Subject: Inspection crawler for heating mains

Hello,

We are the diagnostics research group of a district heating operator. We need a tethered crawler that drives through drained steel mains, finds wall loss from inside, and shows us the way ahead and the tether behind. We will run it in our own field campaigns and expect to build six a year. We change sensing units between campaigns, so any drive or sensing unit must come off without opening another sealed housing.

The mains are 630, 720 and 820 mm outside, with 7 to 12 mm walls. They are straight between chambers, rusty, wet and never cleaned, with girth welds standing up to 3 mm inside. The whole circumference must be read, at 35 m an hour or more, up to 300 m from the entry. Air reaches 40 °C, and the crawler must be IP67.

We enter where a 1.3 m length of pipe has been cut out, lowering the crawler on a four-leg sling. It may weigh 110 kg at most.

Our winch and tether exist. The tether is 10 mm thick with an aramid core and delivers 300 V DC and 600 W. At full reach it drags on the crawler with up to 600 N. The winch slips at 2 kN. If the crawler dies, we must be able to pull it out backwards with no more than 1.5 kN at the crawler.

We aim at 80,000 euros each, built and wired. The maker is a general small-series workshop with machining, sheet work, welding and assembly, and the usual outside suppliers for castings, mouldings, printed parts, coatings, electronics and drives.

Please send us a concept with your reasons, and tell us plainly where it falls short.

Regards,
Head of pipeline diagnostics

---

## What the pipe asks for

The inside radius runs from 303 mm (630 x 12) to 403 mm (820 x 7). The crawler must pull 600 N of tether on wet rust, yet slide out dead at 1.5 kN or less. I take friction as 0.4 for pulling and 0.5 for dragging, and the mass as 90 kg (883 N).

## Holding on to the wall

| Layout | At the brief's limits | Verdict |
|---|---|---|
| Carriage on the pipe floor | 883 N / cos 23° x 0.4 = 0.38 kN of grip | Too little for 600 N |
| Three equal arms at 120° | Grips well, but cannot stand by itself in the cut-out | Rejected |
| Two splayed tracks below, one pressed on the roof | With 500 N on the roof: (1383 / cos 23° + 500) x 0.4 = 0.8 kN | Chosen |

The lower tracks splay from parallel to 40°, to lie flat on the wall: about 35° in a 630 main and 23° in an 820. One rigid vehicle, about 1.07 m long, fits the cut-out, so no jointed train is needed.

## Reading an uncleaned wall

Ultrasound needs a couplant and a clean surface. Magnetising the wall and reading the leaking flux needs neither. Permanent magnets would keep pulling on a dead crawler: at an estimated 0.8 kN a shoe, two add 0.8 kN of drag and break the 1.5 kN limit. I use electromagnets.

A fixed ring of shoes would have to cover 2.5 m in an 820 main. At 5.6 kg for each 0.27 m that is about 52 kg. Two opposed shoes on a rotor do the job instead. Each reads a 48 mm band, so a feed of 89 mm a turn leaves no gap. At 7.5 rpm that is 11.1 mm/s, or 40 m an hour.

Each shoe rolls on two hardened rollers and floats 30 mm on springs. Its ends are ramped at 30° to climb welds. An actuator with 160 mm of stroke sets the radius.

## Keeping the rotor on the axis

The pipe's axis lies about 108 mm higher in an 820 x 7 main than in a 630 x 12, far beyond the shoes' float. Only 60 mm lies between deck and body, so a vertical column with that stroke does not fit. A parallelogram of 237 mm links does. From 14° to 45° it rises 237 x (sin 45° − sin 14°) = 110 mm. Links of 220 mm would rise only 102 mm. In an 820 x 7 main that leaves the rotor about 8 mm below the axis and the shoe at the roof with about 4 mm of float, so a weld under the tracks could lift it off.

The roof track rides on a second parallelogram with 290 mm links. It rises 212 mm and has 16 mm of sprung float.

## One actuator for four axes

Both spreads and both lifts use the same screw actuator, 178 mm between pins when drawn in and with 50 mm of stroke. That makes 24 a year from one set of jigs, which serves the price. A ball screw would run back and need a brake; a Tr 16 x 4 screw holds itself.

Its 62 mN m motor, through 123:1 at 75 %, gives 5.7 N m. Over a 7 mm mean radius, with lead and friction angles of 5° and 7°, that is about 3.8 kN.

| Axis | Needed | Available |
|---|---|---|
| Track drive | (200 N of pull + 0.2 x 0.86 kN of belt drag) x 41 mm = 15 N m | 24 N m |
| Track spread | 0.86 kN x 49 mm, on the belt's edge = 42 N m | 3.8 kN x 30 mm = 114 N m, at its worst angle |
| Body lift | (540 + 500 N) x 237 mm x cos 14° = 239 N m | 3.8 kN x 73 mm = 277 N m |
| Roof track lift, 630 main | (128 + 500 N) x 290 mm x cos 33° = 153 N m | 3.8 kN x 50 mm = 190 N m |
| Rotor | 2 kN x 403 mm x 5 % rolling drag = 40 N m | 65 N m |
| Shoe actuator | 176 N of spring + about 40 N of arm | 250 N |

The lift actuator pushes 2.9 kN lengthwise between base and deck. A doweled web and two gussets carry this, so the bulkheads are not racked.

## When a shoe catches

On dry steel, at a friction of 0.7, the three tracks can push with about 1.5 kN. A shoe caught on a branch edge would load the rotor on a 403 mm lever. Two necked brass bolts in each arm therefore part at about 1.2 kN, and a lanyard brings the shoe home. On wet rust the tracks slip first, and the winch must help. As the bolts part, the moment is 484 N m. The hollow 30/16 mm shaft bears 484 N m / 2440 mm³ = 200 MPa. Its bearings, 64 mm apart, take 7.6 kN each, against 11.2 kN.

## Materials and processes for six a year

Patterns and moulds do not pay at this volume, so shapes come from plate, bar and block. Pockets get corner radii that a cutter reaches.

| Pieces | Material | Process |
|---|---|---|
| Base plate, deck, bulkheads | S355, painted | Laser cut, holes in a jig |
| Sealed boxes, camera head, scanner housing | 6061-T6, painted | Milled from block |
| Body cheeks and walls | 6061-T6, painted | Laser cut, bores and edges machined |
| Lift links, beams, brackets | 7075-T6, painted | Milled; the flat links laser cut first |
| Track side plates, sprockets | 7075-T6, hard anodised | Routed; turned and grooved |
| Most pivot pins, lead screws, rotor shaft | 42CrMo4 | Turned |
| Actuator nuts, guide bushes | Phosphor bronze | Turned |
| Tether end | Stainless 304 | Turned, milled, laser cut and welded |
| Shoe soles | Stainless 304, hard chromed; hardly magnetic | Laser cut and rolled |

Bought: gearmotors, bevel sets, bearings, belts, slip ring, shoe actuators, converters, cameras, seals and connectors.

## Wires through moving joints

The 300 V is converted to 48 V in the main box, then to 24 and 12 V. Four 5 mm leads pass through the rotor's 16 mm bore from the slip ring. Leads across the lifts have slack for the full travel; the chassis supply keeps its own in a loop under the deck. Every track, screw actuator and shoe has its own M12 plug, so it leaves without opening a box.

## Building and servicing it

1. Build tracks, actuators and scanner as closed modules.
2. Screw bulkheads, web and gussets to the base; hang the tracks; fit the deck. Ream and dowel once the screws are tight.
3. Add lift links, body, scanner, roof track and camera head.
4. Wire the main box and close it last; then fit the tether end.

A belt is changed by taking off a side plate. A shoe's sole comes off with four screws, without touching the potting.

## Check against the brief

| Target | Verdict |
|---|---|
| 630 and 720 mains | Met: the pipe's axis lies 258.5 mm (630 x 12) to about 315 mm (720 x 7) up in the model, and the lift sets the rotor at 258 to 368 mm; the roof track needs about 95 to 145 mm of its 212 mm rise to touch the wall, and up to 16 mm more to press |
| 820 main | Met for the rotor and the roof track, not yet shown for the shoes' reach: with a 7 mm wall the full lift brings the rotor onto the axis. The shoes reach 255 + 160 = 415 mm, which leaves 12 mm of float at the 403 mm wall; a weld under the tracks and ovality ask 8.6 + 3 = 11.6 mm. The 0.4 mm left covers no pipe tolerance or wear, so the shoes must be packed out for this main or get a longer stroke. The roof track could rise about 19 mm past the wall, so it can press with all its 16 mm of float. The lift asks 239 of the actuator's 277 N m. If the magnet shoes add 10 kg, that grows to (638 + 500 N) x 237 mm x cos 14° = 262 N m, so the lift is to be tested at that weight; if thread friction eats the 5 % left, it needs a stronger motor |
| Whole circumference, 35 m/h | Met if the winch can haul at 11 mm/s: 96 mm of bands for 89 mm of feed, 40 m/h |
| Finding wall loss | To be tested in a pipe with machined defects. I estimate 1.5 T in a 7 mm wall but 1.35 T in 10 mm, so thick walls and heavy deposits read less keenly; the field in a 12 mm wall is still to be worked out |
| 3 mm welds | To be tested. With half its 1 kN on the 30° ramp, a shoe asks 0.5 kN x tan(30° + 27°) + 0.25 kN = 1.0 kN, near the 1.2 kN that parts its bolts. Both shoes meet a weld together, so a flatter ramp and the winch's pull there must be worked out |
| 300 m, 600 N drag | Drives met in transit; the 0.8 kN of grip depends on the deposits, to be tested. Missed in survey on the way out: the rollers slip sideways, and the shoes' 2 kN x 0.5 adds 1 kN of drag. The survey must run on the way back, with at least 0.4 kN from the winch reaching the crawler: with the tether's 0.6 kN of drag, about 1 kN at the winch |
| Dead recovery, 1.5 kN | 2.2 kN on the tracks and 0.35 kN on the shoes, x 0.5 = 1.3 kN; to be tested. With the tether's 0.6 kN that makes 1.9 kN at the winch, too near its slip. Missed if a shoe is caught: its bolts can hold 1.2 kN more, beyond even the winch's 2 kN. A reserve supply must draw both shoes in and lower the roof track when the crawler dies, without the controller, which may be what has failed; its size and weight are to be worked out |
| Winch slip, 2 kN | The drawbar holds, at about 150 MPa; the potting of the tether's strands is to be tested. It takes a set near 2.8 kN, so the winch's limit must stay |
| 300 V, 600 W | Met: transit takes 3 x 90 W of drive; the coils take up to 144 W in survey. The two shoes must reverse their fields in turn, because the slip ring carries 10 A and each shoe can draw 8 A as it reverses; the neck plug's doubled 3 A poles take that only as a short peak |
| 110 kg | 90 kg estimated; the magnet shoes could add 10 kg. To be added up from the drawn pieces before release, then weighed |
| 1.3 m cut-out, sling | Met: 1.07 m; four 14 mm shackle holes in the cheeks |
| View ahead and behind | Met: folding front camera, rear camera with lamps. The shoe arms cross the front view as the rotor turns |
| Units exchanged without opening others | Met for tracks, screw actuators, shoes, the front camera with its drive, the air probe, the inclinometer in its box and the whole scanner. Missed for the shoe actuators and coil amplifiers, wired through the rotor's gland, the rotor's motor, screwed on from inside its housing, and the rear camera, wired into the main box. The first two and the camera need plugs outside the housings; the motor must come off from behind and leave the gear room sealed |
| IP67, 40 °C | To be tested box by box. The motor driver boards run hottest: I estimate their chips near 140 °C with all channels loaded, of the 150 °C such chips allow. That is too close for an estimate, so they need a heat path to the box's wall |
| 80,000 euros | Not costed. Served by the shared actuator, bought drives and no tooling; suppliers' prices and workshop hours are still to be gathered |

## What comes next

1. Work out the changes for dead recovery, unit exchange, the shoes' reach and ramps, and the driver boards' cooling, and put them into the model that follows, which lacks them; each holds up its release.
2. Ask you, before release, whether the winch can haul 1 kN at 11 mm/s, and the higher pull at welds once it is worked out.

design.py (build123d, millimetres) builds the pieces and their assembly, and ends with product, the parts list, where each made piece names the folder of its shop programs. Its other words: bodies: what moves as one, the first standing still; joins: how the copies of a body hold; joints: a tree, each at 0 in the pose drawn; stops: copies that meet at the end of a range; loops: pins that close a linkage; couples: gears, screws, belts and cables; springs: their two ends; cables: drawn only; order: each copy with the way it comes from, and how far; show: about six seconds of the product at work; yearly: how many are made in a year; spec: the ratings, loads, sizes and flows of such a product; drives: what moves each axis; tools: tool points with their payload; tolerances: datums, sizes and fits that matter, by piece. Part 1 of 6:

FILE: design.py
"""Tethered three-track crawler that surveys district heating mains from inside.

x runs to the right, y along the pipe away from the tether, z up. The ribbed cover lies at y = 0.
"""
from collections import defaultdict
from contextlib import contextmanager
from functools import cache
from math import acos, atan2, cos, degrees, hypot, pi, radians, sin, sqrt, tan

from build123d import *


X, Y, Z = Vector(1, 0, 0), Vector(0, 1, 0), Vector(0, 0, 1)
CUT = Mode.SUBTRACT
BOTH = (1, -1)


def polar(r, angle, centre=(0, 0)):
    return centre[0] + r * cos(radians(angle)), centre[1] + r * sin(radians(angle))


# Threads, pins and seals
PITCH = {2: 0.4, 2.5: 0.45, 3: 0.5, 4: 0.7, 5: 0.8, 6: 1, 8: 1.25, 10: 1.5, 12: 1.5, 14: 1, 16: 1.5, 20: 1.5}
CLEARANCE = {2: 2.4, 2.5: 2.9, 3: 3.4, 4: 4.5, 5: 5.5, 6: 6.6, 8: 9}
CAP_HEAD = {2: 3.8, 2.5: 4.5, 3: 5.5, 4: 7, 5: 8.5, 6: 10, 8: 13}  # ISO 4762
HEX_KEY = {2: 1.5, 2.5: 2, 3: 2.5, 4: 3, 5: 4, 6: 5, 8: 6}
BEARINGS = {"698": (8, 19, 6), "6002": (15, 32, 9), "6003": (17, 35, 10), "6206": (30, 62, 16), "6804": (20, 32, 7), "7201": (12, 32, 10)}
E_CLIPS = {9: (18.5, 1.1), 12: (23, 1.3)}  # DIN 6799: groove, outside, thickness
PIN_SHIM, PIN_FLOAT = 1, 0.1  # DIN 988 shims under each clip, 0.1 to 2 thick as the plates and their paint fall
SOCKET_HEAD, SLOTTED_HEAD = 2.24, 1.9  # countersunk heads, as shares of the thread
LEAD_IN, PLAY = 0.5, 0.05
BOARD_T = 1.6
PEG_D, PEG_AT = 1.45, (-3.48, 3.4)  # for the polarising peg of a motor's header, JST B2P-VH-FB-B
TIGHT = 0.005  # k5, on the radius of a shaft under a bearing
BONDED = 0.01  # the gap for retaining compound, on the radius of a shaft under a bearing
PIN_D, BIG_PIN_D = 12, 16
CORD_D, GROOVE_W, GROOVE_DEPTH = 2, 2.7, 1.5
PLUG_THREAD, PORT_THREAD, STUB_L = 12, 16, 8
PLUG_D, PLUG_START, PLUG_L, PLUG_REACH, PLUG_TAIL = 15, 5.5, 46, 25, 31  # the modules' M12 plugs, IEC 61076-2
SOCKET_NOSE, SOCKET_T, SOCKET_FLANGE, SOCKET_BACK, INNER_PLUG = 13, 2.5, 20, (10, 3), (9, 7)
SOCKET_SCREWS = [(s * 7, t * 7) for s in BOTH for t in BOTH]

# Track module: X along the axles, Y from the idler to the sprocket
TRACK_SPAN, BELT_W = 350, 50
BELT_PITCH, BELT_TOOTH, BELT_BACK = 10, 2.5, 4  # AT10 belt
SPROCKET_TEETH, SPROCKET_R = 26, 40.45
SPROCKET_X, SPROCKET_RIM, SPROCKET_HUB, SPROCKET_HEX = 19, (-0.7, 6.5), 9.5, 18
BEARING_SEAT, SHAFT_SHIM = 13, 0.45  # the shims set the crown wheel's mesh and leave 0.05 of float a side
PITCH_R = SPROCKET_TEETH * BELT_PITCH / (2 * pi)
BELT_L = 2 * TRACK_SPAN + SPROCKET_TEETH * BELT_PITCH
BELT_R, IDLER_R = SPROCKET_R + BELT_BACK, SPROCKET_R - BELT_TOOTH
CLEAT_PITCH, CLEAT_W, CLEAT_H, CLEAT_T = 40, 15, 4.5, 1
RIVET_D, RIVET_X = 3, (-15.6, -5.2, 5.2, 15.6)
PLATE_X, PLATE_T, PLATE_R, PLATE_BEVEL = 26, 12, 43, 6
PLATE_FACE = PLATE_X + PLATE_T
HUB_D, HUB_H = 46, 3
CASE_START, CASE_H, NOSE_START, NOSE_X, SEAL_BOSS_D, SEAL_BOSS_X = 46, 34.8, 307, 16, 36, 18.5
MOTOR_FACE, FLANGE_T, FLANGE_X, FLANGE_Z, FLANGE_NOSE_D, FLANGE_END = 273, 30, 23, 21.5, 26.6, 319
NEEDLE, NEEDLE_START, THRUST_T, MOTOR_SCREW_SUNK = (16, 22, 12), 4, 0.5, 7  # the bevel pinion's bearings
TRACK_MOTOR_SIZE, SCAN_MOTOR_SIZE, ACT_MOTOR_SIZE = (56, 72, 40), (78, 56, 12), (38, 60, 17)  # gearhead, motor, and brake or encoder
MOTOR_SCREWS = [polar(17.5, 45 + 90 * k) for k in range(4)]
CASE_SCREW_Y, CASE_SCREW_Z = (90, 193, 296), 30.3
CASE_DOWELS = [(59, 0), (215, CASE_SCREW_Z), (215, -CASE_SCREW_Z)]
CASE_SEAL = [(86, -16.4, 8), (320, -44.4, -20), (TRACK_SPAN, 0, 32.15), (320, 44.4, -20), (86, 16.4, 8)]
STRIP_T, STRIP_Y, STRIP_SCREW_Y, STRIP_SCREW_X = 3, (48, 304), (110, 242), 13
TRACK_PORT_Y = 95
ARM_Y, ARM_SCREW_Z, PITCH_STOP_Y, TRUNNION_Y = (65, 285), 16, 70, 120
BRACKET_SCREW_Y = (PITCH_STOP_Y, TRUNNION_Y)
JACK_X, JACK_SEAT = 31.5, -35
BEVEL_MODULE, CROWN_TEETH, BEVEL_TEETH, BEVEL_FACE = 1.25, 45, 15, 9
CROWN_HUB, CROWN_BACK = -12, 10

# Lower tracks and their spread
SPLAY, SPLAY_MOST = 35, 40
LOWER_TRACK = (149, 97, 54.5)
ARM_PIVOT, ARM_W, ARM_FOOT, KNUCKLE_R = (-24, 65), 36, 16, 12.5  # in the right track's frame
LEVER_PIN = polar(37, 57, ARM_PIVOT)
SPREAD_BASE = (91, 119)
BULKHEAD_T, BULKHEAD_GAP, BULKHEAD_FOOT_X, BULKHEAD_TOP_X = 12, 37, 40, 94
BULKHEAD_LOBE = (104, 125)  # shuts the lever pin in with the tracks parallel
LONG_GRIP = BULKHEAD_GAP + 2 * BULKHEAD_T
STATION_Y = [LOWER_TRACK[1] + y for y in ARM_Y]
BULKHEAD_Y = [y + side * (BULKHEAD_GAP + BULKHEAD_T) / 2 for y in STATION_Y for side in (-1, 1)]

# Chassis
BASE_Z, BASE_T, BASE_X, SPINE_X, BASE_Y = 45, 15, 102, 60, (12, 548)
BASE_TOP = BASE_Z + BASE_T
TAIL_Y, TAIL_SCREW_X, KING_PIN_Y, TAIL_STUD = -10, (-80, -20, 20, 80), 1, (-68, 2)
EARTH_STUD = (-62, 156)  # on the deck, inside the power box
DECK_Z, DECK_T, DECK_X, DECK_Y = 150, 10, 101, (15, 413)
DECK_TOP = DECK_Z + DECK_T
WEB_T, WEB_DOWEL, GUSSET_X = 12, (6, 24), 67
WEB_Y, WEB_SCREW_Y, WEB_DOWEL_Y = ((196, 348), (227, 317)), ((208, 272, 336), (237, 272, 307)), ((240, 304), (254, 290))  # on the base and under the deck
GUSSET_Y, GUSSET_SCREW_Y, GUSSET_DOWEL_Y = ((415, 508), (415, 460)), ((424, 462, 498), (424, 450)), ((443, 480), (437,))  # likewise
CROSS_BAR_SCREW_X = 70
POWER_BOX_X, POWER_BOX_Y, POWER_BOX_H, POWER_FLANGE_Y = 83, (25, 180), 48, (2, 192)
POWER_BOX_SCREWS = [(s * 92, y) for y in (9.5, 72, 122, 165) for s in BOTH]
POWER_PORT_X, POWER_PORT_Z = (-54, -18, 18, 54), 15
CLAMP_SCREW_X, CLAMP_SCREW_Z = 8, 14
TILT_BOX_X, TILT_BOX_Y, TILT_BOX_H, TILT_FLOOR_T = (24, 98), (8, 50), 37, 4
TILT_BOSS_X, TILT_BOSS_Y = 12, (20, 33)
TILT_BOX_SCREWS = [(33, -3.5), (91, -3.5), (17, 40)]
TILT_PORT_X, TILT_PORT_Z = (39, 59), 20
TILT_SENSOR, TILT_CEILING, TILT_SENSOR_SCREW = (77, 29), 28, 9
TILT_FLOOR_SCREWS = [(x, y) for x in (29, 61, 93) for y in (11, 46.5)]

# Body lift: a parallelogram that keeps the scanner on the pipe's axis
LINK_L, LINK_T, LINK_R, LINK_X = 237, 12, 12, 88
LIFT_ANGLE, LIFT_MOST = 14, 45
LIFT_PIVOT_Y, LIFT_PIVOT_Z, LIFT_TIES = (42, 300), 180, (170, 90)
LIFT_TOP = [polar(LINK_L, LIFT_ANGLE, (y, LIFT_PIVOT_Z)) for y in LIFT_PIVOT_Y]
POST_T, POST_Y, POST_Z = 12, (-27, 17), (137, 219.5)
POST_SCREW_Y, POST_DOWEL_Y, DOWEL = (-11, 1), (-21, 11), (6, 20)
SHORT_GRIP = DECK_X + POST_T - LINK_X
TIE_SEAT = 3
ANCHOR_H, ANCHOR_SCREW_X, LIFT_ANCHOR_Y = 26, 10, 524

# Screw actuator, four alike: Z from the base pin to the rod's eye, X along the pins
ACT_HALF, ACT_SIDE, ACT_MOTOR_X = 21, 59, 34
ACT_LID, ACT_SPLIT, ACT_GEARS, ACT_WAIST, ACT_FRONT, ACT_END = 14, 26, 29, 94, 161, 165
ACT_SLIM, ACT_ROOM, ACT_CAP_SPIGOT, ACT_DOWEL, SPIGOT_PLAY = 19.5, 37.5, (31, 8), (55.3, 9), 0.02
ACT_BEARINGS, ACT_MOTOR_FACE, ACT_NUT = (19, 40), 45, 52
ACT_SHORTEST, ACT_STROKE, ACT_LEAD, ACT_TEETH = 178, 50, 4, 34
ROD_D, NUT_L, NUT_MOUTH, ACT_PORT_Z = 22, 24, 17, 150
ACT_SHIM = 0.3  # chosen to leave the angular bearings 0.02 of play
TR_D, TR_TIP, TR_ANGLE = 16, 1.4, 30
ACT_LID_SCREWS, ACT_CAP_SCREWS = ([(x, s * y) for x in (-16.5, 17, 54.5) for s in BOTH] for y in (16.5, 15.5))
ACT_MOTOR_SCREWS = [polar(13, 45 + 90 * k) for k in range(4)]

# Body
BOX_X, BOX_Z, BOX_Y, BOX_CORNER = 113, (220, 354), (4, 62), 7
BOX_ROOM_X, BOX_ROOM_Z, BOX_FLOOR, BOX_LEDGE = 99, (233, 341), 54, 33
BOX_MID = sum(BOX_Z) / 2
RIB_X, RIB_Z, RIB_W, RIB_H, RIB_RAMP = (-78, -26, 26, 78), (240, 284, 328), 5.5, 4, 13
COVER_SCREWS = ([(s * 107, 255 + 20.5 * k) for s in BOTH for k in range(5)] + [(s * 107.5, 231) for s in BOTH]
                + [(s * x, z) for s in BOTH for x in (18, 53, 88) for z in (225, 349)])
JACKING_HOLE = (100, 224.5)
PORT_Y, PORT_Z, LONG_PORT = 23, (327, 300), (46, 268)
ELBOW_REACH, LONG_REACH, BOOT_START, BOOT_SPOUT, BOOT_DROOP = 17, 41, 38, (22, 17), 30
NECK_FLANGE, PROBE_FLANGE, FLANGE_GASKET, FLANGE_GAP = (22, 22), (22, 28), 2, 1.7
BOX_SCREW_Y, BOX_SCREW_Z = 68, (244, 287, 330)
BRICK_SCREWS = [(s * 53.35, BOX_MID + t * 25.4) for s in BOTH for t in BOTH]
MODULE_X, MODULE_SCREW = 79, 25
CONTROLLER_X, CONTROLLER, CONTROLLER_HOLES = -29, (130, 102), (58, 45)
CONTROLLER_INLET, CONTROLLER_SHOES, CONTROLLER_POTS, CONTROLLER_LAMPS = (-45, 36), [(x, 36) for x in (-14, 2)], (22, 36), (46, 36)  # the board's plugs
CONTROLLER_CAMERAS, CONTROLLER_MODEM, CONTROLLER_CAN = [(-57, y) for y in (-12, -22, -32)], (-22, -35), [(x, -35) for x in (-5, 10, 25, 40)]
MODEM_X, BOX_EARTH, FUSE_AT, FUSE_L = 68, (MODULE_X, BOX_MID + 35), (41, 238.5), 25
CHEEK_T, CHEEK_Y, CHEEK_TOP = 12, (62, 625), 342  # they hold the shoes' sweep ahead of the raised upper track
SHACKLE_D, SHACKLE_HOLES = 14, [(215, 324), (560, 308)]  # for a four-leg sling, either side of the centre of mass
BOX_DOWEL_Z, FRONT_WALL_DOWEL_Z = 265, (229, 317)
MID_WALL_Y, MID_WALL_Z, MID_TAB_Z, MID_SCREW_Z = 162.5, (232, 315), (238, 262), 303
FRONT_WALL_SCREW_Z = (243, 273, 303)
SIDE_BOX = (159, 240.5)  # its middle in y and z
SIDE_BOX_L, SIDE_BOX_H, SIDE_BOX_DEEP, SIDE_LID_T, SIDE_WALL, SIDE_FLOOR, SIDE_LEDGE = 160, 85, 44, 6, 11, 8, 25
SIDE_BOX_SCREWS = [(s * 75, z) for s in BOTH for z in (10, 30)]
SIDE_LID_SCREWS = [(y, s * 38.5) for y in (-72, -22, 22, 72) for s in BOTH]  # between the ports
SIDE_LID_POCKET_L, SIDE_LID_POCKET_H, SIDE_LID_POCKET_DEEP = 120, 60, 4  # on its inside
SIDE_PORT_X, TOP_PORTS, LOW_PORTS, LOW_PORT_FAN = 32, (-33, -11, 11, 33), (-33, 0, 33), (0, 30, -30)
SIDE_MODULE_Y, TOP_PORT_FAN = 20, (-90, 45, 45, 90)
DRIVER, DRIVER_HOLES = (120, 56), (55, 22)
DRIVER_INLET, DRIVER_MOTORS = (-42, 20), [(x, 20) for x in (-8, 12, 32)]  # the board's plugs
DRIVER_SENSORS, DRIVER_CAN = [(x, -22) for x in (-38, -23, -8)], [(x, -22) for x in (26, 40)]
PROBE_AT, PROBE_LEAN, PROBE_L = (-166, 68, 283), 11, 124
PROBE_SCREWS = [(27, 14), (27, 30)]  # on the side box's end

# Guide rollers
ROLLER_D, ROLLER_W, ROLLER_AXLE, FORK_W, FORK_H, FORK_TILT = 36, 20, 8, 24, 32, 15
FORK_Y = (105, 335)
UPPER_ROLLER, LOWER_ROLLER = (179.5, 342.5), (165, 139)
UPPER_FORK_SCREW_Z, LOWER_FORK_SCREW, LOWER_FORK_FOOT = (312, 328), (94, 6), 12

# Rear camera head: from the middle of its face
HEAD_AT = (0, -52, 395.5)
HEAD_W, HEAD_H, HEAD_DEEP, HEAD_R, HEAD_BLEND, FACE_T, GASKET_T = 174, 74, 62, 6, 5, 4, 1
GASKET_GAP = 0.8
LAMP_X, LAMP_D, LENS_D, CUP_L, CUP_FLANGE, CUP_RIM = 50, 53, 40, 20, 3, -0.6
SLEEVE_D = 6  # guards the wires in the lamp cups
FACE_SCREWS = ([(x, s * 33.3) for x in (-41.5, 0, 41.5) for s in BOTH] + [(s * 83.3, 0) for s in BOTH]
               + [(s * 82.5, t * 32.5) for s in BOTH for t in BOTH])
LAMP_BOARD, LAMP_BOARD_Z, LAMP_RING, LED_ANGLES, LAMP_WIRE_ANGLE = (41, 23), -14, 16, [7 + 90 * k for k in range(4)], 74
LAMP_SCREWS, LAMP_WIRES = [polar(LAMP_RING, a + 45) for a in LED_ANGLES], polar(LAMP_RING, LAMP_WIRE_ANGLE)
LAMP_NOTCH, LAMP_NOTCH_ANGLE, RIM_SLOT = 2.4, 13, (4, 0.8)
NECK_X, NECK_Y, NECK_H, NECK_PORT = 98, (10, 52), 24, (30, 12)
NECK_SCREWS, HEAD_SCREWS, HEAD_ROOM, HEAD_PORT_Z, BOX_PORT_Y = (70, 44), (30, 27), 18, 34, 25
NECK_WAY_X, NECK_WAY_D = 72, 12  # each neck plug's own way down into the box
LOOP_Y, LOOP_WIRE, LOOP_W, LOOP_DROP, LOOP_TWIST, LOOP_PLATE_T, LOOP_SCREW_X = -27, 6, 28, 70, -20, 4, 17

# Upper track and its lift
UPPER_TRACK = (0, 108, 418)
BRACKET_X, BRACKET_W, BRACKET_L, BRACKET_Z, BRACKET_LOW = 57, 26, 150, (6, 18), -21
SPRING_Y, SPRING_D, SPRING_WIRE, SPRING_SEAT, FLOAT = 60, 20, 2.5, 4, 16
BEAM_W, BEAM_TOP, BEAM_WEB, BEAM_PIN_Y, BEAM_PIN_Z, BEAM_TIE = 36, 381, 14, (120, 240), 354, (97, 340)
BEAM_RELIEF, BEAM_RELIEF_W = 2.2, 19.5  # sinks each pin's head, so the track's side plate passes it
BEAM_GRIP = BEAM_W - 2 * BEAM_RELIEF
SPRING_L = UPPER_TRACK[2] + BRACKET_Z[0] + SPRING_SEAT - BEAM_TOP
GUIDE_D, GUIDE_BUSH_D, GUIDE_BUSH_L, GUIDE_FLANGE, GUIDE_SOCKET = 10, 14, 40, 2, 4
TRUNNION_END, PITCH_MOST = 62, 2.8  # the track rocks until a screw's head meets its hole in the bracket
RAISE_L, RAISE_W, RAISE_ANGLE, RAISE_MOST = 290, 22, 12, 70
RAISE_PIVOT = [polar(RAISE_L, -RAISE_ANGLE, (y, BEAM_PIN_Z)) for y in BEAM_PIN_Y]
CRANK, RAISE_TIE = polar(51, -49), (-60, 0)  # in the link's frame
RAISE_ANCHOR_Z = 249

# Scanner: from its axis at the front wall
SCANNER_AT = (0, CHEEK_Y[1], 258)  # the axis of a 630 main lies at 265, or at 258.5 with a 12 mm wall; the body lift centres the rotor on it
SCAN_MODULE, SCAN_TEETH, SCAN_PINION_TEETH = 1.5, 66, 20
SCAN_MOTOR_Z, SCAN_MOTOR_FACE, SCAN_MOTOR_D, SCAN_MOTOR_PILOT, SCAN_PILOT_DEPTH = -SCAN_MODULE * (SCAN_TEETH + SCAN_PINION_TEETH) / 2, 6, 52, 32, 2.5
SCAN_MOTOR_HOLES = [polar(20, 45 + 90 * k) for k in range(4)]
SCAN_PILOT, SCAN_THROAT, SCAN_SPLIT, SCAN_WALL, SCAN_NOSE, SCAN_COVER_T = 60, 47, 68, 20, 96, 10
SCAN_FLOAT = 0.5  # behind the rear bearing; the front one is bonded against its shoulder in the cover, and locates the rotor
SCAN_MOUNT = [polar(40, 60 * k) for k in range(6)]  # module flange: 60 H7/g6 pilot, six M6
SCAN_COVER_SCREWS = [polar(60, a) for a in (-20, 40, 90, 140, 200)] + [polar(33, a, (0, SCAN_MOTOR_Z)) for a in (-40, 220)]
SLIP_RING_L, SLIP_RING_SCREWS = 44, [polar(26.7, 30 + 120 * k) for k in range(3)]
ROTOR_D, ROTOR_BORE, ROTOR_FLANGE_T, ROTOR_SCREWS = 30, 16, 12, [polar(28, 30 + 60 * k) for k in range(6)]
ROTOR_Y, ROTOR_T, ROTOR_X, ROTOR_R, ROTOR_WING, ROTOR_SCREW_SUNK = 123, 15, 50, 96, (122, 36), 6
ROTOR_THREAD, ROTOR_LEAD_D, ROTOR_LEADS = 20, 5, [polar(4.2, 90 * k) for k in range(4)]
AMPLIFIER_X, AMPLIFIER_H, AMPLIFIER_SCREWS = -101, 25, [(0, s * 31) for s in BOTH]
BLOCK_X, BLOCK_HALF, BLOCK_H, BLOCK_SCREW_X, BLOCK_SCREW_Z, BLOCK_DOWEL_X = (-82, 54.5), 18, 50, 12, (-10, -40), 21
SHOE_GUIDE_D, SHOE_GUIDE_BUSH, SHOE_GUIDE_X, SHOE_GUIDE_L, SHOE_GUIDE_SOCKET = 20, 23, (-66, 39), 224, 12  # staggered, so the two arms' rods pass each other
PUSHER_AT, PUSHER_L, PUSHER_NOSE, PUSHER_BORE, PUSHER_BOSS = (-42, 36), 238, 16, 170, (34, 14)
CROSSHEAD_Z, CROSSHEAD_T, CROSSHEAD_EAR, EAR_DROP, CARRIER_T = 98.5, 20, 8, 2, 15
BREAK_X, BREAK_NECK, BREAK_THREAD, LANYARD_Y, LANYARD_EYE = 21, 3.6, 11, 36, (11, 2)
SHOE_Y, SHOE_Z, SHOE_STROKE, SHOE_PIN_Y = ROTOR_Y + ROTOR_T + BLOCK_HALF, 180.5, 160, 64
SHOE_FLOAT = 30  # worked at its middle, or 12 from its outer end in an 820 x 7 main; a weld under the tracks asks 8.6 each way, ovality 3, and a bead under the shoe 3

# Shoe: from its underside; it sweeps the wall along X and is fed along Y
SHOE_L, SHOE_TUB, SHOE_POST, SHOE_DECK, SHOE_FLOOR, SHOE_PORT = 158, (141, 98), 18, 5, 3, (-50, 16)
CROWN_Z, CROWN_R, CROWN_ANGLE, KNEE_FLAT, KNEE_R = 72, 299, 12, 6, 20  # the crown fits a 630 main and wider ones
FLANK_ANGLE, FLANK_L, TOE_R, LIP_Z, LIP_T, RUN_OUT, RUN_OUT_ANGLE = 42, 76, 3, -4, 7, 5, 30
SHOE_POCKET, SHOE_PIN_SOCKET, SHOE_PIN_THREAD, SHOE_BUSH = 14, 15, 14, (18, 46)
SHOE_SPRING_D, SHOE_SPRING_WIRE, SHOE_SPRING_COILS, SHOE_SPRING_FREE = 24, 2, 10, 98  # two press with 97 to 176 N; the shoe weighs 55
WEAR_T, WEAR_W, WEAR_SCREWS = 1, 110, [(s * 40, 1) for s in BOTH]
SHOE_ROLLER_D, SHOE_ROLLER_W, SHOE_ROLLER_LAND, SHOE_ROLLER_PROUD, SHOE_AXLE, ROLLER_SHIM = 28, 15, 6, 1.5, (8, 28), 0.5
POLE_X, POLE_L = (17, 64), 78
CORE_X, CORE_W, CORE_T, COIL_L, COIL_T = 50, 52, 32, 24, 16
HALLS, HALL_PITCH, HALL_ROWS = 8, 6, 22  # two rows lie along the pipe, and each reads a band 48 wide
SENSOR_BOARD, SENSOR_FACE, SENSOR_SCREWS, SENSOR_WIRES = (32, 98), 63, [(s * 12, s * 45.5) for s in BOTH], (-4, 36)

# Forward camera, folded
FOLD_AT, FOLD_SCREWS, MAST_X, MAST_L = (434, 326), [(-12, -14), (12, -14)], (80.5, 94.5), 40

# Tether end: from the king pin
DRAWBAR_T, DRAWBAR_YAW, EYE_AT, SPACER_L = 10, -25, (48, -103), 5.8
KNUCKLE_W, JAW_T, JAW_GAP, JAW_Y, KNUCKLE_BACK, KING_PIN_L = 23.6, 7, 15.6, (-23.5, 11), -32, 30
PITCH_PIN, PITCH_EYE_R, LUG_T, LUG_HEEL, NOTCH_Y, DRAWBAR_PITCH = (-26, 20), 10, 6, -43, -38, (-10, 30)
DRUM_BORE, DRUM_FLOOR, DRUM_SPIGOT, DRUM_RING_Z = 34, 14, 7, -3.5
DRUM_Y, DRUM_D, DRUM_H, DRUM_PORT_Z, DRUM_SCREWS = -140, 54, 42, 25, [polar(16, 45 + 90 * k) for k in range(4)]
DRUM_CAP_SCREWS = [polar(22, 45 + 90 * k) for k in range(4)]
HANGER_D, HANGER_WIRE, HOOK_L, HOOK_WIRE = 18, 2, 80, 6
HOOK_PULL, HOOK_TURN = [(0.12, 0.06, 1), (0.1, 0.6, 0.8)], (55, -8)  # left, right
HANGER_WAY = [(-58, -54, 219), (-44, -40, 256), (-26, -26, 285), (-1, -26.6, 301.4), (15, -33, 286), (14, -42, 254), (9, -52, 208)]
PIGTAIL_D, FERRULE_AT, FERRULE_WAY, FERRULE_L = 13, (80, -11, 163), (1, 0, 0.12), 13
PIGTAIL_TURN = ((31, -27, 44), (40, -48, 31), (26, -68, 17), (0, -70, 8), (-27, -63, 17), (-41, -42, 27), (-37, -18, 42))  # its slack, on the drawbar
PIGTAIL_RUN, WRAP_PITCH, WRAP_W, WRAP_T = ((-20, -6, 119), (-5, -8, 128), (42, -11, 155), (68, -11, 161.5)), 12, 11, 0.6
LEAD_D, TIE_BORE, TIE_W, TIE_TAIL, TAPE_W = 7, 15.2, 3.6, 30, 19
TIES = [((-118, 8, 191), -Z, (1, -0.25, 0)), ((147, 58, 248), X, -Z), ((146, 59, 221), X, -Z)]  # middle, the way its lock points, and the leads' heading
LONG_TIE, SHORT_TIE, TAPE_BAND = ((139, 55, 147), (1, 0, -0.05), (-0.05, 0, -1)), ((122, 119, 364), (1, -1, 0), (1, 1, 0)), ((135, 25, 175), Z, (0.7, 1, 0))


# ---------------------------------------------------------------- sketches and holes
def at(axis, w, u, v):
    """The point w along an axis, with u and v on the other two in the order x, y, z."""
    return Vector(w, u, v) if axis.X else Vector(u, w, v) if axis.Y else Vector(u, v, w)


def outline(axis, w, circles):
    """A wire that runs anticlockwise round circles (u, v, r): r > 0 is convex, r < 0 concave, 0 a corner."""
    if len(circles) == 1:
        return Wire.make_circle(circles[0][2], Plane(at(axis, w, *circles[0][:2]), z_dir=axis))
    ways = [degrees(atan2(b[1] - a[1], b[0] - a[0]) - acos((a[2] - b[2]) / hypot(b[0] - a[0], b[1] - a[1]))) for a, b in zip(circles, [*circles[1:], circles[0]])]
    edges = []
    for k, (u, v, r) in enumerate(circles):
        come, go, after = ways[k - 1], ways[k], circles[(k + 1) % len(circles)]
        turn = (go - come) % 360 if r > 0 else -((come - go) % 360)
        if r:
            edges.append(Edge.make_three_point_arc(*(at(axis, w, *polar(r, come + turn * f, (u, v))) for f in (0, 0.5, 1))))
        edges.append(Edge.make_line(at(axis, w, *polar(r, go, (u, v))), at(axis, w, *polar(after[2], go, after))))
    return Wire(edges)


def sketch(axis, w, circles):
    """The face inside an outline; it is extruded along its axis."""
    face = Face(outline(axis, w, circles))
    return face if face.normal_at().dot(axis) > 0 else -face


def polygon(*corners):
    """The circles of an anticlockwise polygon whose corners are (u, v) or (u, v, radius)."""
    circles = []
    for k, corner in enumerate(corners):
        before, here, after = (Vector(*corners[i % len(corners)][:2]) for i in (k - 1, k, k + 1))
        a, b, r = (before - here).normalized(), (after - here).normalized(), corner[2] if len(corner) > 2 else 0
        centre = here + (a + b).normalized() * (r / sin(acos(a.dot(b)) / 2))
        circles.append((centre.X, centre.Y, r if b.cross(a).Z > 0 else -r))
    return circles


def rectangle(u0, u1, v0, v1, r=0):
    return polygon((u0, v0, r), (u1, v0, r), (u1, v1, r), (u0, v1, r))


def centred(u, v, r=0):
    return rectangle(-u, u, -v, v, r)


def clipped(u0, u1, v0, v1, c):
    """A rectangle with its corners cut off at 45 degrees."""
    return polygon((u0 + c, v0), (u1 - c, v0), (u1, v0 + c), (u1, v1 - c), (u1 - c, v1), (u0 + c, v1), (u0, v1 - c), (u0, v0 + c))


def mirrored(*right):
    """A polygon from its right half, given from the bottom up."""
    return polygon(*right, *[(-c[0], *c[1:]) for c in reversed(right) if c[0]])


def disc(d, u=0, v=0):
    return [(u, v, d / 2)]


def hexagon(flats):
    return polygon(*[polar(flats / sqrt(3), 60 * k) for k in range(6)])


def slot(a, b, d):
    return [(*a, d / 2), (*b, d / 2)]


def grown(circles, by):
    return [(u, v, r + by) for u, v, r in circles]


def groove(axis, w, circles):
    """The ring of a seal groove along an outline."""
    face = Face(outline(axis, w, grown(circles, GROOVE_W / 2)), [outline(axis, w, grown(circles, -GROOVE_W / 2))])
    return face if face.normal_at().dot(axis) > 0 else -face


def section(*corners):
    """Half the section of a turned piece, as (radius, z) or (radius, z, corner radius), anticlockwise."""
    return Face(outline(Y, 0, polygon(*corners)))


def on(out, w, points):
    """Places on the face that looks along out and lies at w."""
    return [Plane(at(out, w, u, v), z_dir=out).location for u, v in points]


def sunk(where, depth):
    return [place * Pos(0, 0, -depth) for place in where]


def hole(where, d, depth):
    with Locations(*where):
        Cylinder(d / 2, depth, align=(Align.CENTER, Align.CENTER, Align.MAX), mode=CUT)


def cone(where, d, mouth):
    with Locations(*where):
        Cone(d / 2, mouth / 2, (mouth - d) / 2, align=(Align.CENTER, Align.CENTER, Align.MAX), mode=CUT)


def seat(where, d, depth):
    """A reamed or bored hole with its lead-in."""
    hole(where, d, depth)
    cone(where, d, d + 2 * LEAD_IN)


def tapped(where, d, depth, blind=True):
    hole(where, d, depth)
    if blind:
        hole(where, round(d - PITCH[d] + 0.01, 1), depth + 2 * PITCH[d])


def cleared(where, d, depth):
    hole(where, CLEARANCE[d], depth)


def countersunk(where, d, depth, head=SOCKET_HEAD):
    cleared(where, d, depth)
    cone(where, CLEARANCE[d], head * d)


def counterbored(where, d, depth, head):
    cleared(where, d, depth)
    hole(where, CAP_HEAD[d] + 1, head)


def dowel_hole(where):
    """Takes the end of a dowel that comes through a 12 mm plate."""
    seat(where, DOWEL[0], DOWEL[1] - 10)


def ring_seat(where):
    """The recess for a 14 x 1.5 O-ring round a cable way."""
    hole(where, 17.2, 1.2)


def keyway(width, to, z0, length):
    """A broached keyway on +X, to a distance from the axis."""
    extrude(sketch(Z, z0, rectangle(0, to, -width / 2, width / 2)), length, mode=CUT)


def keyseat(width, length, floor, z):
    """A DIN 6885 keyseat on +X of a shaft along Z."""
    extrude(sketch(X, floor, slot((0, z - (length - width) / 2), (0, z + (length - width) / 2), width)), width, mode=CUT)


def half_tooth(r, pitch_r, module, backlash):
    """Half the angle that a 20 degree involute tooth takes at radius r."""
    base, involute = pitch_r * cos(radians(20)), lambda a: tan(a) - a
    return degrees((pi * module / 2 - backlash) / (2 * pitch_r) + involute(radians(20)) - involute(acos(min(base / r, 1))))


def spur_teeth(module, teeth, z, turned=0, backlash=0.1):
    pitch_r = module * teeth / 2
    radii = [pitch_r + module * f for f in (-1.25, -0.9, -0.45, 0, 0.5, 1)]
    edges = []
    for k in range(teeth):
        flank = lambda n, side: [Vector(*polar(r, turned + 360 * n / teeth + side * half_tooth(r, pitch_r, module, backlash)), z) for r in radii]
        up, down = flank(k, -1), flank(k, 1)[::-1]
        edges += [Edge.make_spline(up), Edge.make_line(up[-1], down[0]), Edge.make_spline(down), Edge.make_line(down[-1], flank(k + 1, -1)[0])]
    return Face(Wire(edges))


def bevel_teeth(teeth, mate, phase=0):
    """Straight bevel teeth on their root cone, about Z, with the apex at the origin and the heel toward +Z."""
    angle, reach = atan2(teeth, mate), BEVEL_MODULE * hypot(teeth, mate) / 2
    back, toe = reach * tan(angle), 1 - BEVEL_FACE / reach
    heel = lambda h, w=0: Vector(reach * sin(angle) + h * cos(angle), w, reach * cos(angle) - h * sin(angle))
    heights = [BEVEL_MODULE * f for f in (-1.5, -0.6, 0, 0.45, 0.85)]
    widths = [(back + h) * sin(radians(half_tooth(back + h, back, BEVEL_MODULE, 0.15))) for h in heights]
    points = [heel(h, -w) for h, w in zip(heights, widths)] + [heel(h, w) for h, w in zip(heights, widths)][::-1]
    tooth = Solid.make_loft([Wire.make_polygon([p * f for p in points]) for f in (toe + 0.002, 0.998)])
    root, rim = heel(-1.25 * BEVEL_MODULE), heel(-3.6)
    return [tooth.rotate(Axis.Z, 360 * (k + phase) / teeth) for k in range(teeth)], (root.X * toe, root.Z * toe), (root.X, root.Z), (rim.X, rim.Z)


# ---------------------------------------------------------------- standard parts
@cache
def make_screw(standard, d, length):
    with BuildPart() as screw:
        tip, key = 0.1 * d, HEX_KEY[d]
        shank = [(0, -length), (d / 2 - tip, -length), (d / 2, tip - length)]
        if standard in ("ISO4762", "ISO1207"):
            top = d if standard == "ISO4762" else 0.7 * d
            head = [(d / 2, 0), (CAP_HEAD[d] / 2, 0), (CAP_HEAD[d] / 2, top - tip), (CAP_HEAD[d] / 2 - tip, top)]
        elif standard == "ISO7380":
            top, head, key = 0.55 * d, [(d / 2, 0), (0.95 * d, 0), (0.95 * d, 0.1 * d), (0.75 * d, 0.36 * d), (0.42 * d, 0.55 * d)], 0.62 * d
        else:
            r = d / 2 * (SOCKET_HEAD if standard == "ISO10642" else SLOTTED_HEAD)
            top, head, key = 0, [(d / 2, d / 2 - r), (r, 0)], 0.62 * d
        revolve(section(*shank, *head, (0, top)), Axis.Z)
        if standard in ("ISO2009", "ISO1207"):
            extrude(sketch(Z, top, centred(d, 0.13 * d)), -0.25 * d, mode=CUT)
        elif standard == "ISO7046":
            for axis in (X, Y):
                extrude(sketch(axis, 0, mirrored((0.15 * d, -0.5 * d), (0.53 * d, 0))), 0.11 * d, both=True, mode=CUT)
        else:
            extrude(sketch(Z, top, hexagon(key)), -0.42 * d, mode=CUT)
    return screw.part


@cache
def make_king_pin():
    """ISO 7379 shoulder screw, 12 x 30 with an M10 end; its head bears on z = 0."""
    r, end = (PIN_D - PLAY) / 2, -KING_PIN_L - 16
    with BuildPart() as screw:
        revolve(section((0, end), (4, end), (5, end + 1), (5, -KING_PIN_L), (r, -KING_PIN_L), (r, 0), (9, 0), (9, 8), (8, 9), (0, 9)), Axis.Z)
        extrude(sketch(Z, 9, hexagon(6)), -5, mode=CUT)
    return screw.part


@cache
def make_king_nut():
    """ISO 7040 M10."""
    with BuildPart() as nut:
        extrude(sketch(Z, 0, hexagon(16)), 8.4)
        revolve(section((0, 8.4), (7.5, 8.4), (7.5, 10.3), (6.4, 11.4), (0, 11.4)), Axis.Z)
        hole(on(-Z, 0, [(0, 0)]), 10, 12)
    return nut.part


@cache
def make_set_screw(d, length):
    with BuildPart() as screw:
        revolve(section((0, -length), (0.3 * d, -length), (d / 2, 0.2 * d - length), (d / 2, 0), (0, 0)), Axis.Z)
        extrude(sketch(Z, 0, polygon(*[polar(d / 2 / sqrt(3), 60 * k) for k in range(6)])), -d / 2, mode=CUT)
    return screw.part


@cache
def make_ring(bore, outside, length):
    """A plain ring or sleeve, standing on z = 0."""
    with BuildPart() as ring:
        revolve(section((bore / 2, 0), (outside / 2, 0), (outside / 2, length), (bore / 2, length)), Axis.Z)
    return ring.part


def make_shim(bore, outside, thickness):
    """DIN 988."""
    return make_ring(bore + 0.1, outside - 0.1, thickness)


def make_bush(bore, outside, length):
    return make_ring(bore + 0.02, outside, length)


def make_needle_bearing():
    """Its drawn cup comes oversize, and closes to its size in the bore."""
    bore, outside, length = NEEDLE
    return make_bush(bore, outside + 0.04, length)


@cache
def make_dowel(d, length):
    with BuildPart() as dowel:
        revolve(section((0, 0), (0.4 * d, 0), (d / 2, 0.1 * d), (d / 2, length - 0.1 * d), (0.4 * d, length), (0, length)), Axis.Z)
    return dowel.part


@cache
def make_inner_ring(name):
    bore, outside, width = BEARINGS[name]
    return make_ring(bore, bore + 0.32 * (outside - bore), width)


@cache
def make_outer_ring(name):
    """The outer ring with its balls and seals."""
    bore, outside, width = BEARINGS[name]
    inner, lip, r = (bore + 0.32 * (outside - bore)) / 2 + 0.02, (outside - 0.3 * (outside - bore)) / 2, outside / 2
    with BuildPart() as ring:
        revolve(section((inner, 0.3), (lip, 0.3), (lip, 0), (r, 0), (r, width), (lip, width), (lip, width - 0.3), (inner, width - 0.3)), Axis.Z)
    return ring.part


@cache
def make_lip_seal(bore, outside, width):
    a, b = bore / 2, outside / 2
    with BuildPart() as seal:
        revolve(section((a - 0.3, 0.6), (a + 0.8, 0.6), (a + 1.2, width - 1), (b - 1, width - 1), (b - 1, 0), (b, 0), (b, width), (a + 0.3, width)), Axis.Z)
    return seal.part


@cache
def make_o_ring(bore, cord):
    with BuildPart() as ring:
        Torus((bore + cord) / 2, cord / 2)
    return ring.part


def make_cord(axis, circles):
    """A spliced O-ring cord as it lies in its groove."""
    path = outline(axis, 0, circles)
    with BuildPart() as cord:
        sweep(Face(Wire.make_circle(CORD_D / 2, Plane(path @ 0, z_dir=path % 0))), path)
    return cord.part


@cache
def make_e_clip(size):
    outside, t = E_CLIPS[size]
    with BuildPart() as clip:
        extrude(sketch(Z, 0, disc(outside)), t)
        extrude(sketch(Z, 0, disc(size)), t, mode=CUT)
        extrude(sketch(Z, 0, rectangle(0, outside, -0.42 * size, 0.42 * size)), t, mode=CUT)
    return clip.part


@cache
def make_key(width, height, length):
    """DIN 6885 A, along Z, with its underside on x = 0."""
    with BuildPart() as key:
        extrude(sketch(X, 0, slot((0, (width - length) / 2), (0, (length - width) / 2), width)), height)
    return key.part


@cache
def make_gland(d, cable, ways=((0, 0),)):
    """Its seal has a hole for each cable."""
    flats, top = d + 3, d * 0.75 + 13
    with BuildPart() as gland:
        revolve(section((0, -STUB_L), (d / 2, -STUB_L), (d / 2, 16), (flats / 2, 16), (flats / 2 - 0.3, top - 3), (d / 2 - 0.5, top), (0, top)), Axis.Z)
        for z, h in ((0, 3.5), (5.5, 10.5)):
            extrude(sketch(Z, z, hexagon(flats)), h)
        hole(on(Z, top, ways), cable, top + STUB_L)
    return gland.part


@cache
def make_module_plug(angled):
    """A moulded M12 plug as it sits on its socket, along Z."""
    r, top, grip = PLUG_D / 2, PLUG_REACH + PLUG_D / 2 if angled else PLUG_L, SOCKET_NOSE + 3
    nut = [(0, SOCKET_NOSE), (PLUG_THREAD / 2, SOCKET_NOSE), (PLUG_THREAD / 2, PLUG_START), (r, PLUG_START), (r, grip), (r - 1, grip)]
    tail = [(r - 1, top - 1.5), (r - 2.5, top)] if angled else [(r - 1, top - 10), (r - 2.5, top)]
    with BuildPart() as plug:
        revolve(section(*nut, *tail, (0, top)), Axis.Z)
        if angled:
            extrude(sketch(X, 0, disc(PLUG_D - 4, 0, PLUG_REACH)), PLUG_TAIL)
    return plug.part


@cache
def make_module_socket():
    """An M12 socket that is screwed into an open box, and wired there.."""
    with BuildPart() as socket:
        extrude(sketch(Z, -STUB_L, disc(PLUG_THREAD)), STUB_L + SOCKET_NOSE)
        extrude(sketch(Z, 0, hexagon(PLUG_D)), SOCKET_T)
    return socket.part


@cache
def make_flange_socket():
    """An M12 socket on a gasketed square flange."""
    d, back = SOCKET_BACK
    with BuildPart() as socket:
        extrude(sketch(Z, 0, centred(SOCKET_FLANGE / 2, SOCKET_FLANGE / 2, 3)), SOCKET_T)
        extrude(sketch(Z, 0, disc(PLUG_THREAD)), SOCKET_NOSE)
        extrude(sketch(Z, 0, disc(d)), -back)
        hole(on(-Z, -back, [(0, 0)]), d - 2, back)
        cleared(on(Z, SOCKET_T, SOCKET_SCREWS), 2.5, SOCKET_T)
    return socket.part


@cache
def make_inner_plug():
    """Ends a motor's lead, whose spare turn lets it be drawn out through the port.."""
    (d, length), back = INNER_PLUG, SOCKET_BACK[1]
    with BuildPart() as plug:
        extrude(sketch(Z, -back, disc(d)), -length)
        extrude(sketch(Z, -back, disc(SOCKET_BACK[0] - 2)), back)
    return plug.part


@cache
def make_cable_tie(bore, tail=0):
    r = bore / 2
    with BuildPart() as tie:
        extrude(sketch(Z, 0, disc(bore + 2)), TIE_W / 2, both=True)
        extrude(sketch(Z, 0, rectangle(r, r + 4.5, -2.5, 2.5, 0.8)), TIE_W / 2 + 0.7, both=True)
        if tail:
            extrude(sketch(Z, 0, rectangle(r, r + tail, -0.5, 0.5)), TIE_W / 2, both=True)
        extrude(sketch(Z, 0, disc(bore)), TIE_W, both=True, mode=CUT)
    return tie.part


@cache
def make_blanking_plug():
    with BuildPart() as plug:
        revolve(section((0, -8), (PLUG_THREAD / 2, -8), (PLUG_THREAD / 2, 0), (8, 0), (8, 2), (7, 3), (0, 3)), Axis.Z)
        extrude(sketch(Z, 3, polygon(*[polar(3.5, 60 * k) for k in range(6)])), -4, mode=CUT)
    return plug.part


def make_gearmotor(d, can, pilot, size, shaft, screw, holes):
    """Planetary gearhead, motor, and brake or encoder, behind the mounting face at z = 0."""
    r, (gearhead, motor, _), tail = d / 2, size, -sum(size)
    waist, end = -gearhead - motor, can / 2 - 5
    with BuildPart() as unit:
        revolve(section((0, tail), (end, tail), (end, waist), (can / 2, waist), (can / 2, -gearhead), (0, -gearhead)), Axis.Z)
        revolve(section((0, -gearhead), (r, -gearhead), (r, 0), (pilot / 2, 0), (pilot / 2, 2), (0, 2)), Axis.Z)
        hole(on(Z, 2, [(0, 0)]), shaft + PLAY, 22)
        hole(on(Z, 0, holes), screw, 2 * screw)
    return unit.part


@cache
def make_output_shaft(d, length, key, key_end):
    """A gearmotor's output shaft with its key; retaining compound holds the gear on it."""
    with BuildPart() as shaft:
        r = (d - 0.03) / 2
        revolve(section((0, -19.9), (r, -19.9), (r, length - LEAD_IN), (r - LEAD_IN, length), (0, length)), Axis.Z)
        extrude(sketch(X, 0, slot((0, 6 + key / 2), (0, key_end - key / 2), key - 0.03)), d / 2 + 0.4 * key)
    return shaft.part


@cache
def make_pin(d, grip):
    """A headed pivot pin for shims and a DIN 6799 clip; the head bears on z = 0."""
    size = 9 if d == PIN_D else 12
    r, groove_at = (d - PLAY) / 2, -grip - PIN_FLOAT - PIN_SHIM
    groove_end = groove_at - E_CLIPS[size][1] - 0.05
    end = groove_end - 1.8
    with BuildPart() as pin:
        revolve(section((0, end), (r - LEAD_IN, end), (r, end + LEAD_IN), (r, groove_end), (size / 2, groove_end), (size / 2, groove_at), (r, groove_at),
                        (r, 0), (d / 2 + 3, 0), (d / 2 + 3, 1.5), (d / 2 + 2.5, 2), (0, 2)), Axis.Z)
    return pin.part


@cache
def make_tie(d, length, thread):
    """A round tie bar, tapped at both ends."""
    r, end = (d - PLAY) / 2, length / 2
    with BuildPart() as tie:
        revolve(section((0, -end), (r - LEAD_IN, -end), (r, LEAD_IN - end), (r, end - LEAD_IN), (r - LEAD_IN, end), (0, end)), Axis.Z)
        for side in BOTH:
            tapped(on(Z * side, end * side, [(0, 0)]), thread, 17)
    return tie.part


# ---------------------------------------------------------------- track module
def along_belt(s):
    """The place s along the belt's pitch line from the top of the idler, with Z outward from the track's middle."""
    half = BELT_L / 2
    run, over = min(s % half, TRACK_SPAN), max(s % half - TRACK_SPAN, 0)
    back = Pos(0, TRACK_SPAN, 0) * Rot(180, 0, 0) if s >= half else Location()
    return back * Pos(0, run, 0) * Rot(-degrees(over / PITCH_R), 0, 0)


CLEAT_PLACES = [along_belt(BELT_PITCH / 2 + k * CLEAT_PITCH) for k in range(BELT_L // CLEAT_PITCH)]

@cache
def make_track_belt():
    with BuildPart() as belt:
        extrude(sketch(X, -BELT_W / 2, slot((0, 0), (TRACK_SPAN, 0), 2 * BELT_R)), BELT_W)
        extrude(sketch(X, -BELT_W / 2, slot((0, 0), (TRACK_SPAN, 0), 2 * SPROCKET_R)), BELT_W, mode=CUT)
        tooth = sketch(X, -BELT_W / 2, mirrored((2.5, IDLER_R), (3.8, SPROCKET_R + 0.3)))
        extrude([along_belt((k + 0.5) * BELT_PITCH) * tooth for k in range(BELT_L // BELT_PITCH)], BELT_W, dir=X)
        bed = sketch(X, -BELT_W / 2, rectangle(-CLEAT_W / 2, CLEAT_W / 2, BELT_R - 2, BELT_R))  # the belt lies flat under each cleat
        extrude([place * bed for place in CLEAT_PLACES], BELT_W, dir=X)
        rivets = [place * Pos(x, 0, BELT_R) for place in CLEAT_PLACES for x in RIVET_X]
        hole(rivets, RIVET_D + 0.1, BELT_BACK + 1)
        hole(sunk(rivets, BELT_BACK), 6, BELT_TOOTH + 0.5)
    return belt.part


@cache
def make_cleat():
    with BuildPart() as cleat:
        w, t = CLEAT_W / 2, CLEAT_T
        extrude(sketch(X, -BELT_W / 2, mirrored((w, 0, 2 * t), (w, CLEAT_H), (w - t, CLEAT_H), (w - t, t, t))), BELT_W)
        hole(on(Z, t, [(x, 0) for x in RIVET_X]), RIVET_D + 0.1, t)
    return cleat.part


@cache
def make_rivet():
    grip, r, head, high = BELT_BACK + CLEAT_T, RIVET_D / 2, 2.6, 1.8
    with BuildPart() as rivet:
        revolve(section((0, -grip - high), (1.1, 0.2 - grip - high), (2.1, -grip - 0.8), (head, -grip), (r, -grip), (r, 0), (head, 0), (2.1, 0.8), (1.1, high - 0.2), (0, high)), Axis.Z)
    return rivet.part


@cache
def make_track_case():
    """Half of the sealed gear case."""
    with BuildPart() as case:
        extrude(sketch(X, 0, [(CASE_START, -CASE_H, 0), (TRACK_SPAN, 0, CASE_H), (CASE_START, CASE_H, 0)]), PLATE_X)
        extrude(sketch(X, NOSE_X, rectangle(NOSE_START, 400, -50, 50)), PLATE_X, mode=CUT)
        extrude(sketch(X, NOSE_X, disc(SEAL_BOSS_D, TRACK_SPAN)), SEAL_BOSS_X - NOSE_X)
        # motor room, flange slot, pinion way and gear chamber
        room, nose = FLANGE_Z + PLAY, FLANGE_NOSE_D / 2 + PLAY
        extrude(sketch(X, 0, polygon((82, -room, 6), (MOTOR_FACE + 4, -room), (MOTOR_FACE + 4, room), (82, room, 6))), room, mode=CUT)
        extrude(sketch(X, 0, rectangle(MOTOR_FACE - 0.03, MOTOR_FACE + FLANGE_T + 0.03, -room, room, 3.2)), FLANGE_X + PLAY, mode=CUT)
        extrude(sketch(X, 0, rectangle(MOTOR_FACE + 4, TRACK_SPAN, -nose, nose)), 13.5, mode=CUT)
        extrude(sketch(X, 0, disc(59, TRACK_SPAN)), 13.5, mode=CUT)
        extrude(groove(X, 0, CASE_SEAL), GROOVE_DEPTH / 2, mode=CUT)
        shaft = on(X, SEAL_BOSS_X, [(TRACK_SPAN, 0)])
        hole(shaft, 21, 6)
        seat(shaft, 28, 4)  # lip seal 20 x 28 x 4
        port = on(X, PLATE_X, [(TRACK_PORT_Y, 0)])
        hole(port, 10, 5)
        ring_seat(port)
        seat(on(X, PLATE_X, CASE_DOWELS), 6, PLATE_X)
        cleared(on(X, PLATE_X, [(y, CASE_SCREW_Z) for y in CASE_SCREW_Y]), 4, PLATE_X)
        lower = [(y, -CASE_SCREW_Z) for y in CASE_SCREW_Y]
        tapped(on(-X, 0, lower), 4, 13.5)
        tapped(on(X, PLATE_X, lower), 4, 10)
        for side, y in zip(BOTH, STRIP_SCREW_Y):
            tapped(on(Z * side, CASE_H * side, [(STRIP_SCREW_X, y)]), 3, 6.5)
    return case.part


@cache
def make_side_plate():
    with BuildPart() as plate:
        extrude(sketch(X, PLATE_X, slot((0, 0), (TRACK_SPAN, 0), 2 * PLATE_R)), PLATE_T)
        chamfer(plate.faces().sort_by(Axis.X)[-1].edges(), PLATE_BEVEL)
        extrude(sketch(X, PLATE_FACE, disc(HUB_D, TRACK_SPAN)), HUB_H)
        chamfer(plate.faces().sort_by(Axis.X)[-1].edges(), 1.5)
        bearing = on(-X, PLATE_X, [(TRACK_SPAN, 0)])
        seat(bearing, BEARINGS["6003"][1], BEARING_SEAT)
        hole(bearing, 30, BEARING_SEAT + 0.5)
        seat(on(-X, PLATE_X, CASE_DOWELS), 6, 6)
        extrude(sketch(X, PLATE_X, slot((-3, 0), (4, 0), 12.1)), PLATE_T, mode=CUT)
        counterbored(on(X, PLATE_FACE, [(y, s * CASE_SCREW_Z) for y in CASE_SCREW_Y for s in BOTH]), 4, PLATE_T, 4)
        mounts = [(y, s * ARM_SCREW_Z) for y in ARM_Y for s in BOTH] + [(y, 0) for y in BRACKET_SCREW_Y]
        tapped(on(X, PLATE_FACE, mounts), 8, PLATE_T, blind=False)
        tapped(on(X, PLATE_FACE, [(TRACK_PORT_Y, 0)]), PLUG_THREAD, PLATE_T, blind=False)
        tapped(on(X, PLATE_FACE, [(TRACK_PORT_Y + y, z) for y, z in SOCKET_SCREWS]), 2.5, 6.5)
        extrude(sketch(X, PLATE_X, rectangle(-2 * PLATE_R, JACK_SEAT, -7, 7, 3.2)), JACK_X - PLATE_X + 4, mode=CUT)  # for the jack screw's head
        cleared(on(-Y, JACK_SEAT, [(JACK_X, 0)]), 4, -JACK_SEAT - 6)
    return plate.part


@cache
def make_slide_strip():
    """The belt's bed.."""
    with BuildPart() as strip:
        extrude(sketch(Z, 0, rectangle(-BELT_W / 2, BELT_W / 2, *STRIP_Y, 3)), STRIP_T)
        countersunk(on(Z, STRIP_T, [(s * STRIP_SCREW_X, y) for s, y in zip(BOTH, STRIP_SCREW_Y)]), 3, STRIP_T)
    return strip.part


@cache
def make_motor_flange():
    """Lies in the slots of both case halves."""
    length = FLANGE_END - MOTOR_FACE
    with BuildPart() as flange:
        extrude(sketch(X, -FLANGE_X, clipped(0, FLANGE_T, -FLANGE_Z, FLANGE_Z, 3)), 2 * FLANGE_X)
        extrude(sketch(Y, FLANGE_T, disc(FLANGE_NOSE_D)), length - FLANGE_T)
        seat(on(-Y, 0, [(0, 0)]), NEEDLE[1], length)
        cone(on(Y, length, [(0, 0)]), NEEDLE[1], NEEDLE[1] + 2 * LEAD_IN)
        counterbored(on(Y, FLANGE_T, MOTOR_SCREWS), 4, FLANGE_T, MOTOR_SCREW_SUNK)
    return flange.part


CROWN_KEY_Z = (CROWN_HUB + CROWN_BACK) / 2


@cache
def make_drive_shaft():
    """Each sprocket sits on a hexagon, with 55 MPa on its flats at the peak torque.."""
    hub, seat_r = SPROCKET_X + SPROCKET_HUB - 0.1, BEARINGS["6003"][0] / 2 + TIGHT
    end = hub + BEARINGS["6003"][2]
    half = [(10, hub - 0.8), (9.2, hub), (seat_r, hub), (seat_r, end - LEAD_IN), (8, end), (0, end)]
    with BuildPart() as shaft:
        revolve(section(*[(r, -z) for r, z in reversed(half)], (10, CROWN_BACK), (12, CROWN_BACK), (12, 13), (10, 13), *half), Axis.Z)
        for side in BOTH:
            extrude(sketch(Z, side * SPROCKET_X, disc(24)) - sketch(Z, side * SPROCKET_X, hexagon(SPROCKET_HEX - PLAY)), SPROCKET_HUB, dir=Z * side, mode=CUT)
        keyseat(6, 20, 6.5, CROWN_KEY_Z)
    return shaft.part


@cache
def make_sprocket():
    """Grooved for the AT10 belt."""
    inner, outer = SPROCKET_RIM
    with BuildPart() as sprocket:
        extrude(sketch(Z, inner, disc(2 * SPROCKET_R)), outer - inner)
        gap = sketch(Z, inner, mirrored((2.6, SPROCKET_R - 3, 1.6), (4.5, SPROCKET_R + 1)))
        extrude([Rot(0, 0, 360 * k / SPROCKET_TEETH) * gap for k in range(SPROCKET_TEETH)], outer - inner, mode=CUT)
        extrude(sketch(Z, outer, disc(28)), SPROCKET_HUB - outer)
        hole(on(-Z, inner, [(0, 0)]), SEAL_BOSS_D + 1, -inner)
        extrude(sketch(Z, 0, hexagon(SPROCKET_HEX)), SPROCKET_HUB, mode=CUT)
    return sprocket.part


@cache
def make_crown_wheel():
    teeth, toe, root, rim = bevel_teeth(CROWN_TEETH, BEVEL_TEETH)
    with BuildPart() as wheel:
        revolve(section((10, CROWN_HUB), (16, CROWN_HUB), (16, toe[1]), toe, root, rim, (12.5, rim[1]), (12.5, CROWN_BACK), (10, CROWN_BACK)), Axis.Z)
        add(teeth)
        keyway(6, 12.8, CROWN_HUB, CROWN_BACK - CROWN_HUB + 4)
    return wheel.part


@cache
def make_bevel_pinion():
    """Its shank runs in two needle bearings, so the gearhead gives it torque only."""
    teeth, toe, root, rim = bevel_teeth(BEVEL_TEETH, CROWN_TEETH, 0.5)
    r, collar, end = NEEDLE[0] / 2, TRACK_SPAN - FLANGE_END - THRUST_T, TRACK_SPAN - MOTOR_FACE - NEEDLE_START
    with BuildPart() as pinion:
        revolve(section((0, toe[1]), toe, root, (root[0], collar - 1.5), (12.5, collar - 1.5), (12.5, collar), (r, collar), (r, end - LEAD_IN), (r - LEAD_IN, end),
                        (5, end), (5, end - 24), (0, end - 24)), Axis.Z)
        add(teeth)
        keyway(3, 6.4, end - 24, 24)
    return pinion.part


@cache
def make_idler():
    bore, outside, width = BEARINGS["6002"]
    half = BELT_W / 2
    with BuildPart() as idler:
        revolve(section((14, -half), (IDLER_R - 1, -half), (IDLER_R, 1 - half), (IDLER_R, half - 1), (IDLER_R - 1, half), (14, half)), Axis.Z)
        for side in BOTH:
            seat(on(Z * side, half * side, [(0, 0)]), outside, width)
    return idler.part


@cache
def make_idler_axle():
    """Slides in the side plates' slots; two jack screws draw it out and tension the belt."""
    end, flank, shoulder = PLATE_FACE + 2, PLATE_X - 0.1, BELT_W / 2 - BEARINGS["6002"][2]
    half = [(9, shoulder), (7.5 + TIGHT, shoulder), (7.5 + TIGHT, flank - LEAD_IN), (7, flank), (6, flank), (6, end - 1.5), (4.5, end), (0, end)]
    with BuildPart() as axle:
        revolve(section(*[(r, -z) for r, z in reversed(half)], *half), Axis.Z)
        tapped(on(-Y, -6, [(0, s * JACK_X) for s in BOTH]), 4, 12, blind=False)
    return axle.part


# ---------------------------------------------------------------- screw actuator
ACT_SECTION, ACT_FRONT_SECTION = (rectangle(-ACT_HALF, ACT_SIDE, -half, half, 3) for half in (ACT_HALF, ACT_SLIM))


@cache
def make_actuator_housing():
    """The gear room's mouth is bored with the bearing's seat, and centres the lid."""
    axis, motor, length = [(0, 0)], [(ACT_MOTOR_X, 0)], ACT_FRONT - ACT_SPLIT
    with BuildPart() as housing:
        extrude(sketch(Z, ACT_SPLIT, ACT_SECTION), ACT_WAIST - ACT_SPLIT)
        extrude(sketch(Z, ACT_WAIST, ACT_FRONT_SECTION), ACT_FRONT - ACT_WAIST)
        hole(on(-Z, ACT_SPLIT, axis + motor), ACT_ROOM, ACT_BEARINGS[1] - ACT_SPLIT)
        hole(on(-Z, ACT_BEARINGS[1], axis), BEARINGS["7201"][1], BEARINGS["7201"][2])
        hole(on(Z, ACT_FRONT, axis), 28.5, length)
        seat(on(Z, ACT_FRONT, axis), ACT_CAP_SPIGOT[0], ACT_CAP_SPIGOT[1] + 0.5)
        hole(on(Z, ACT_FRONT, motor), 33, ACT_FRONT - ACT_MOTOR_FACE)
        hole(on(-Z, ACT_BEARINGS[1], motor), 16, 6)
        countersunk(on(-Z, ACT_BEARINGS[1], [(ACT_MOTOR_X + u, v) for u, v in ACT_MOTOR_SCREWS]), 3, 6)
        tapped(on(-Z, ACT_SPLIT, ACT_LID_SCREWS), 4, 9.5)
        hole(on(-Z, ACT_SPLIT, [ACT_DOWEL]), 3, 6)
        tapped(on(Z, ACT_FRONT, ACT_CAP_SCREWS), 3, 7)
        hole(on(X, ACT_SIDE, [(0, ACT_PORT_Z)]), SOCKET_BACK[0] + 0.5, 12)
        tapped(on(X, ACT_SIDE, [(y, ACT_PORT_Z + z) for y, z in SOCKET_SCREWS]), 2.5, 6.5)
    return housing.part
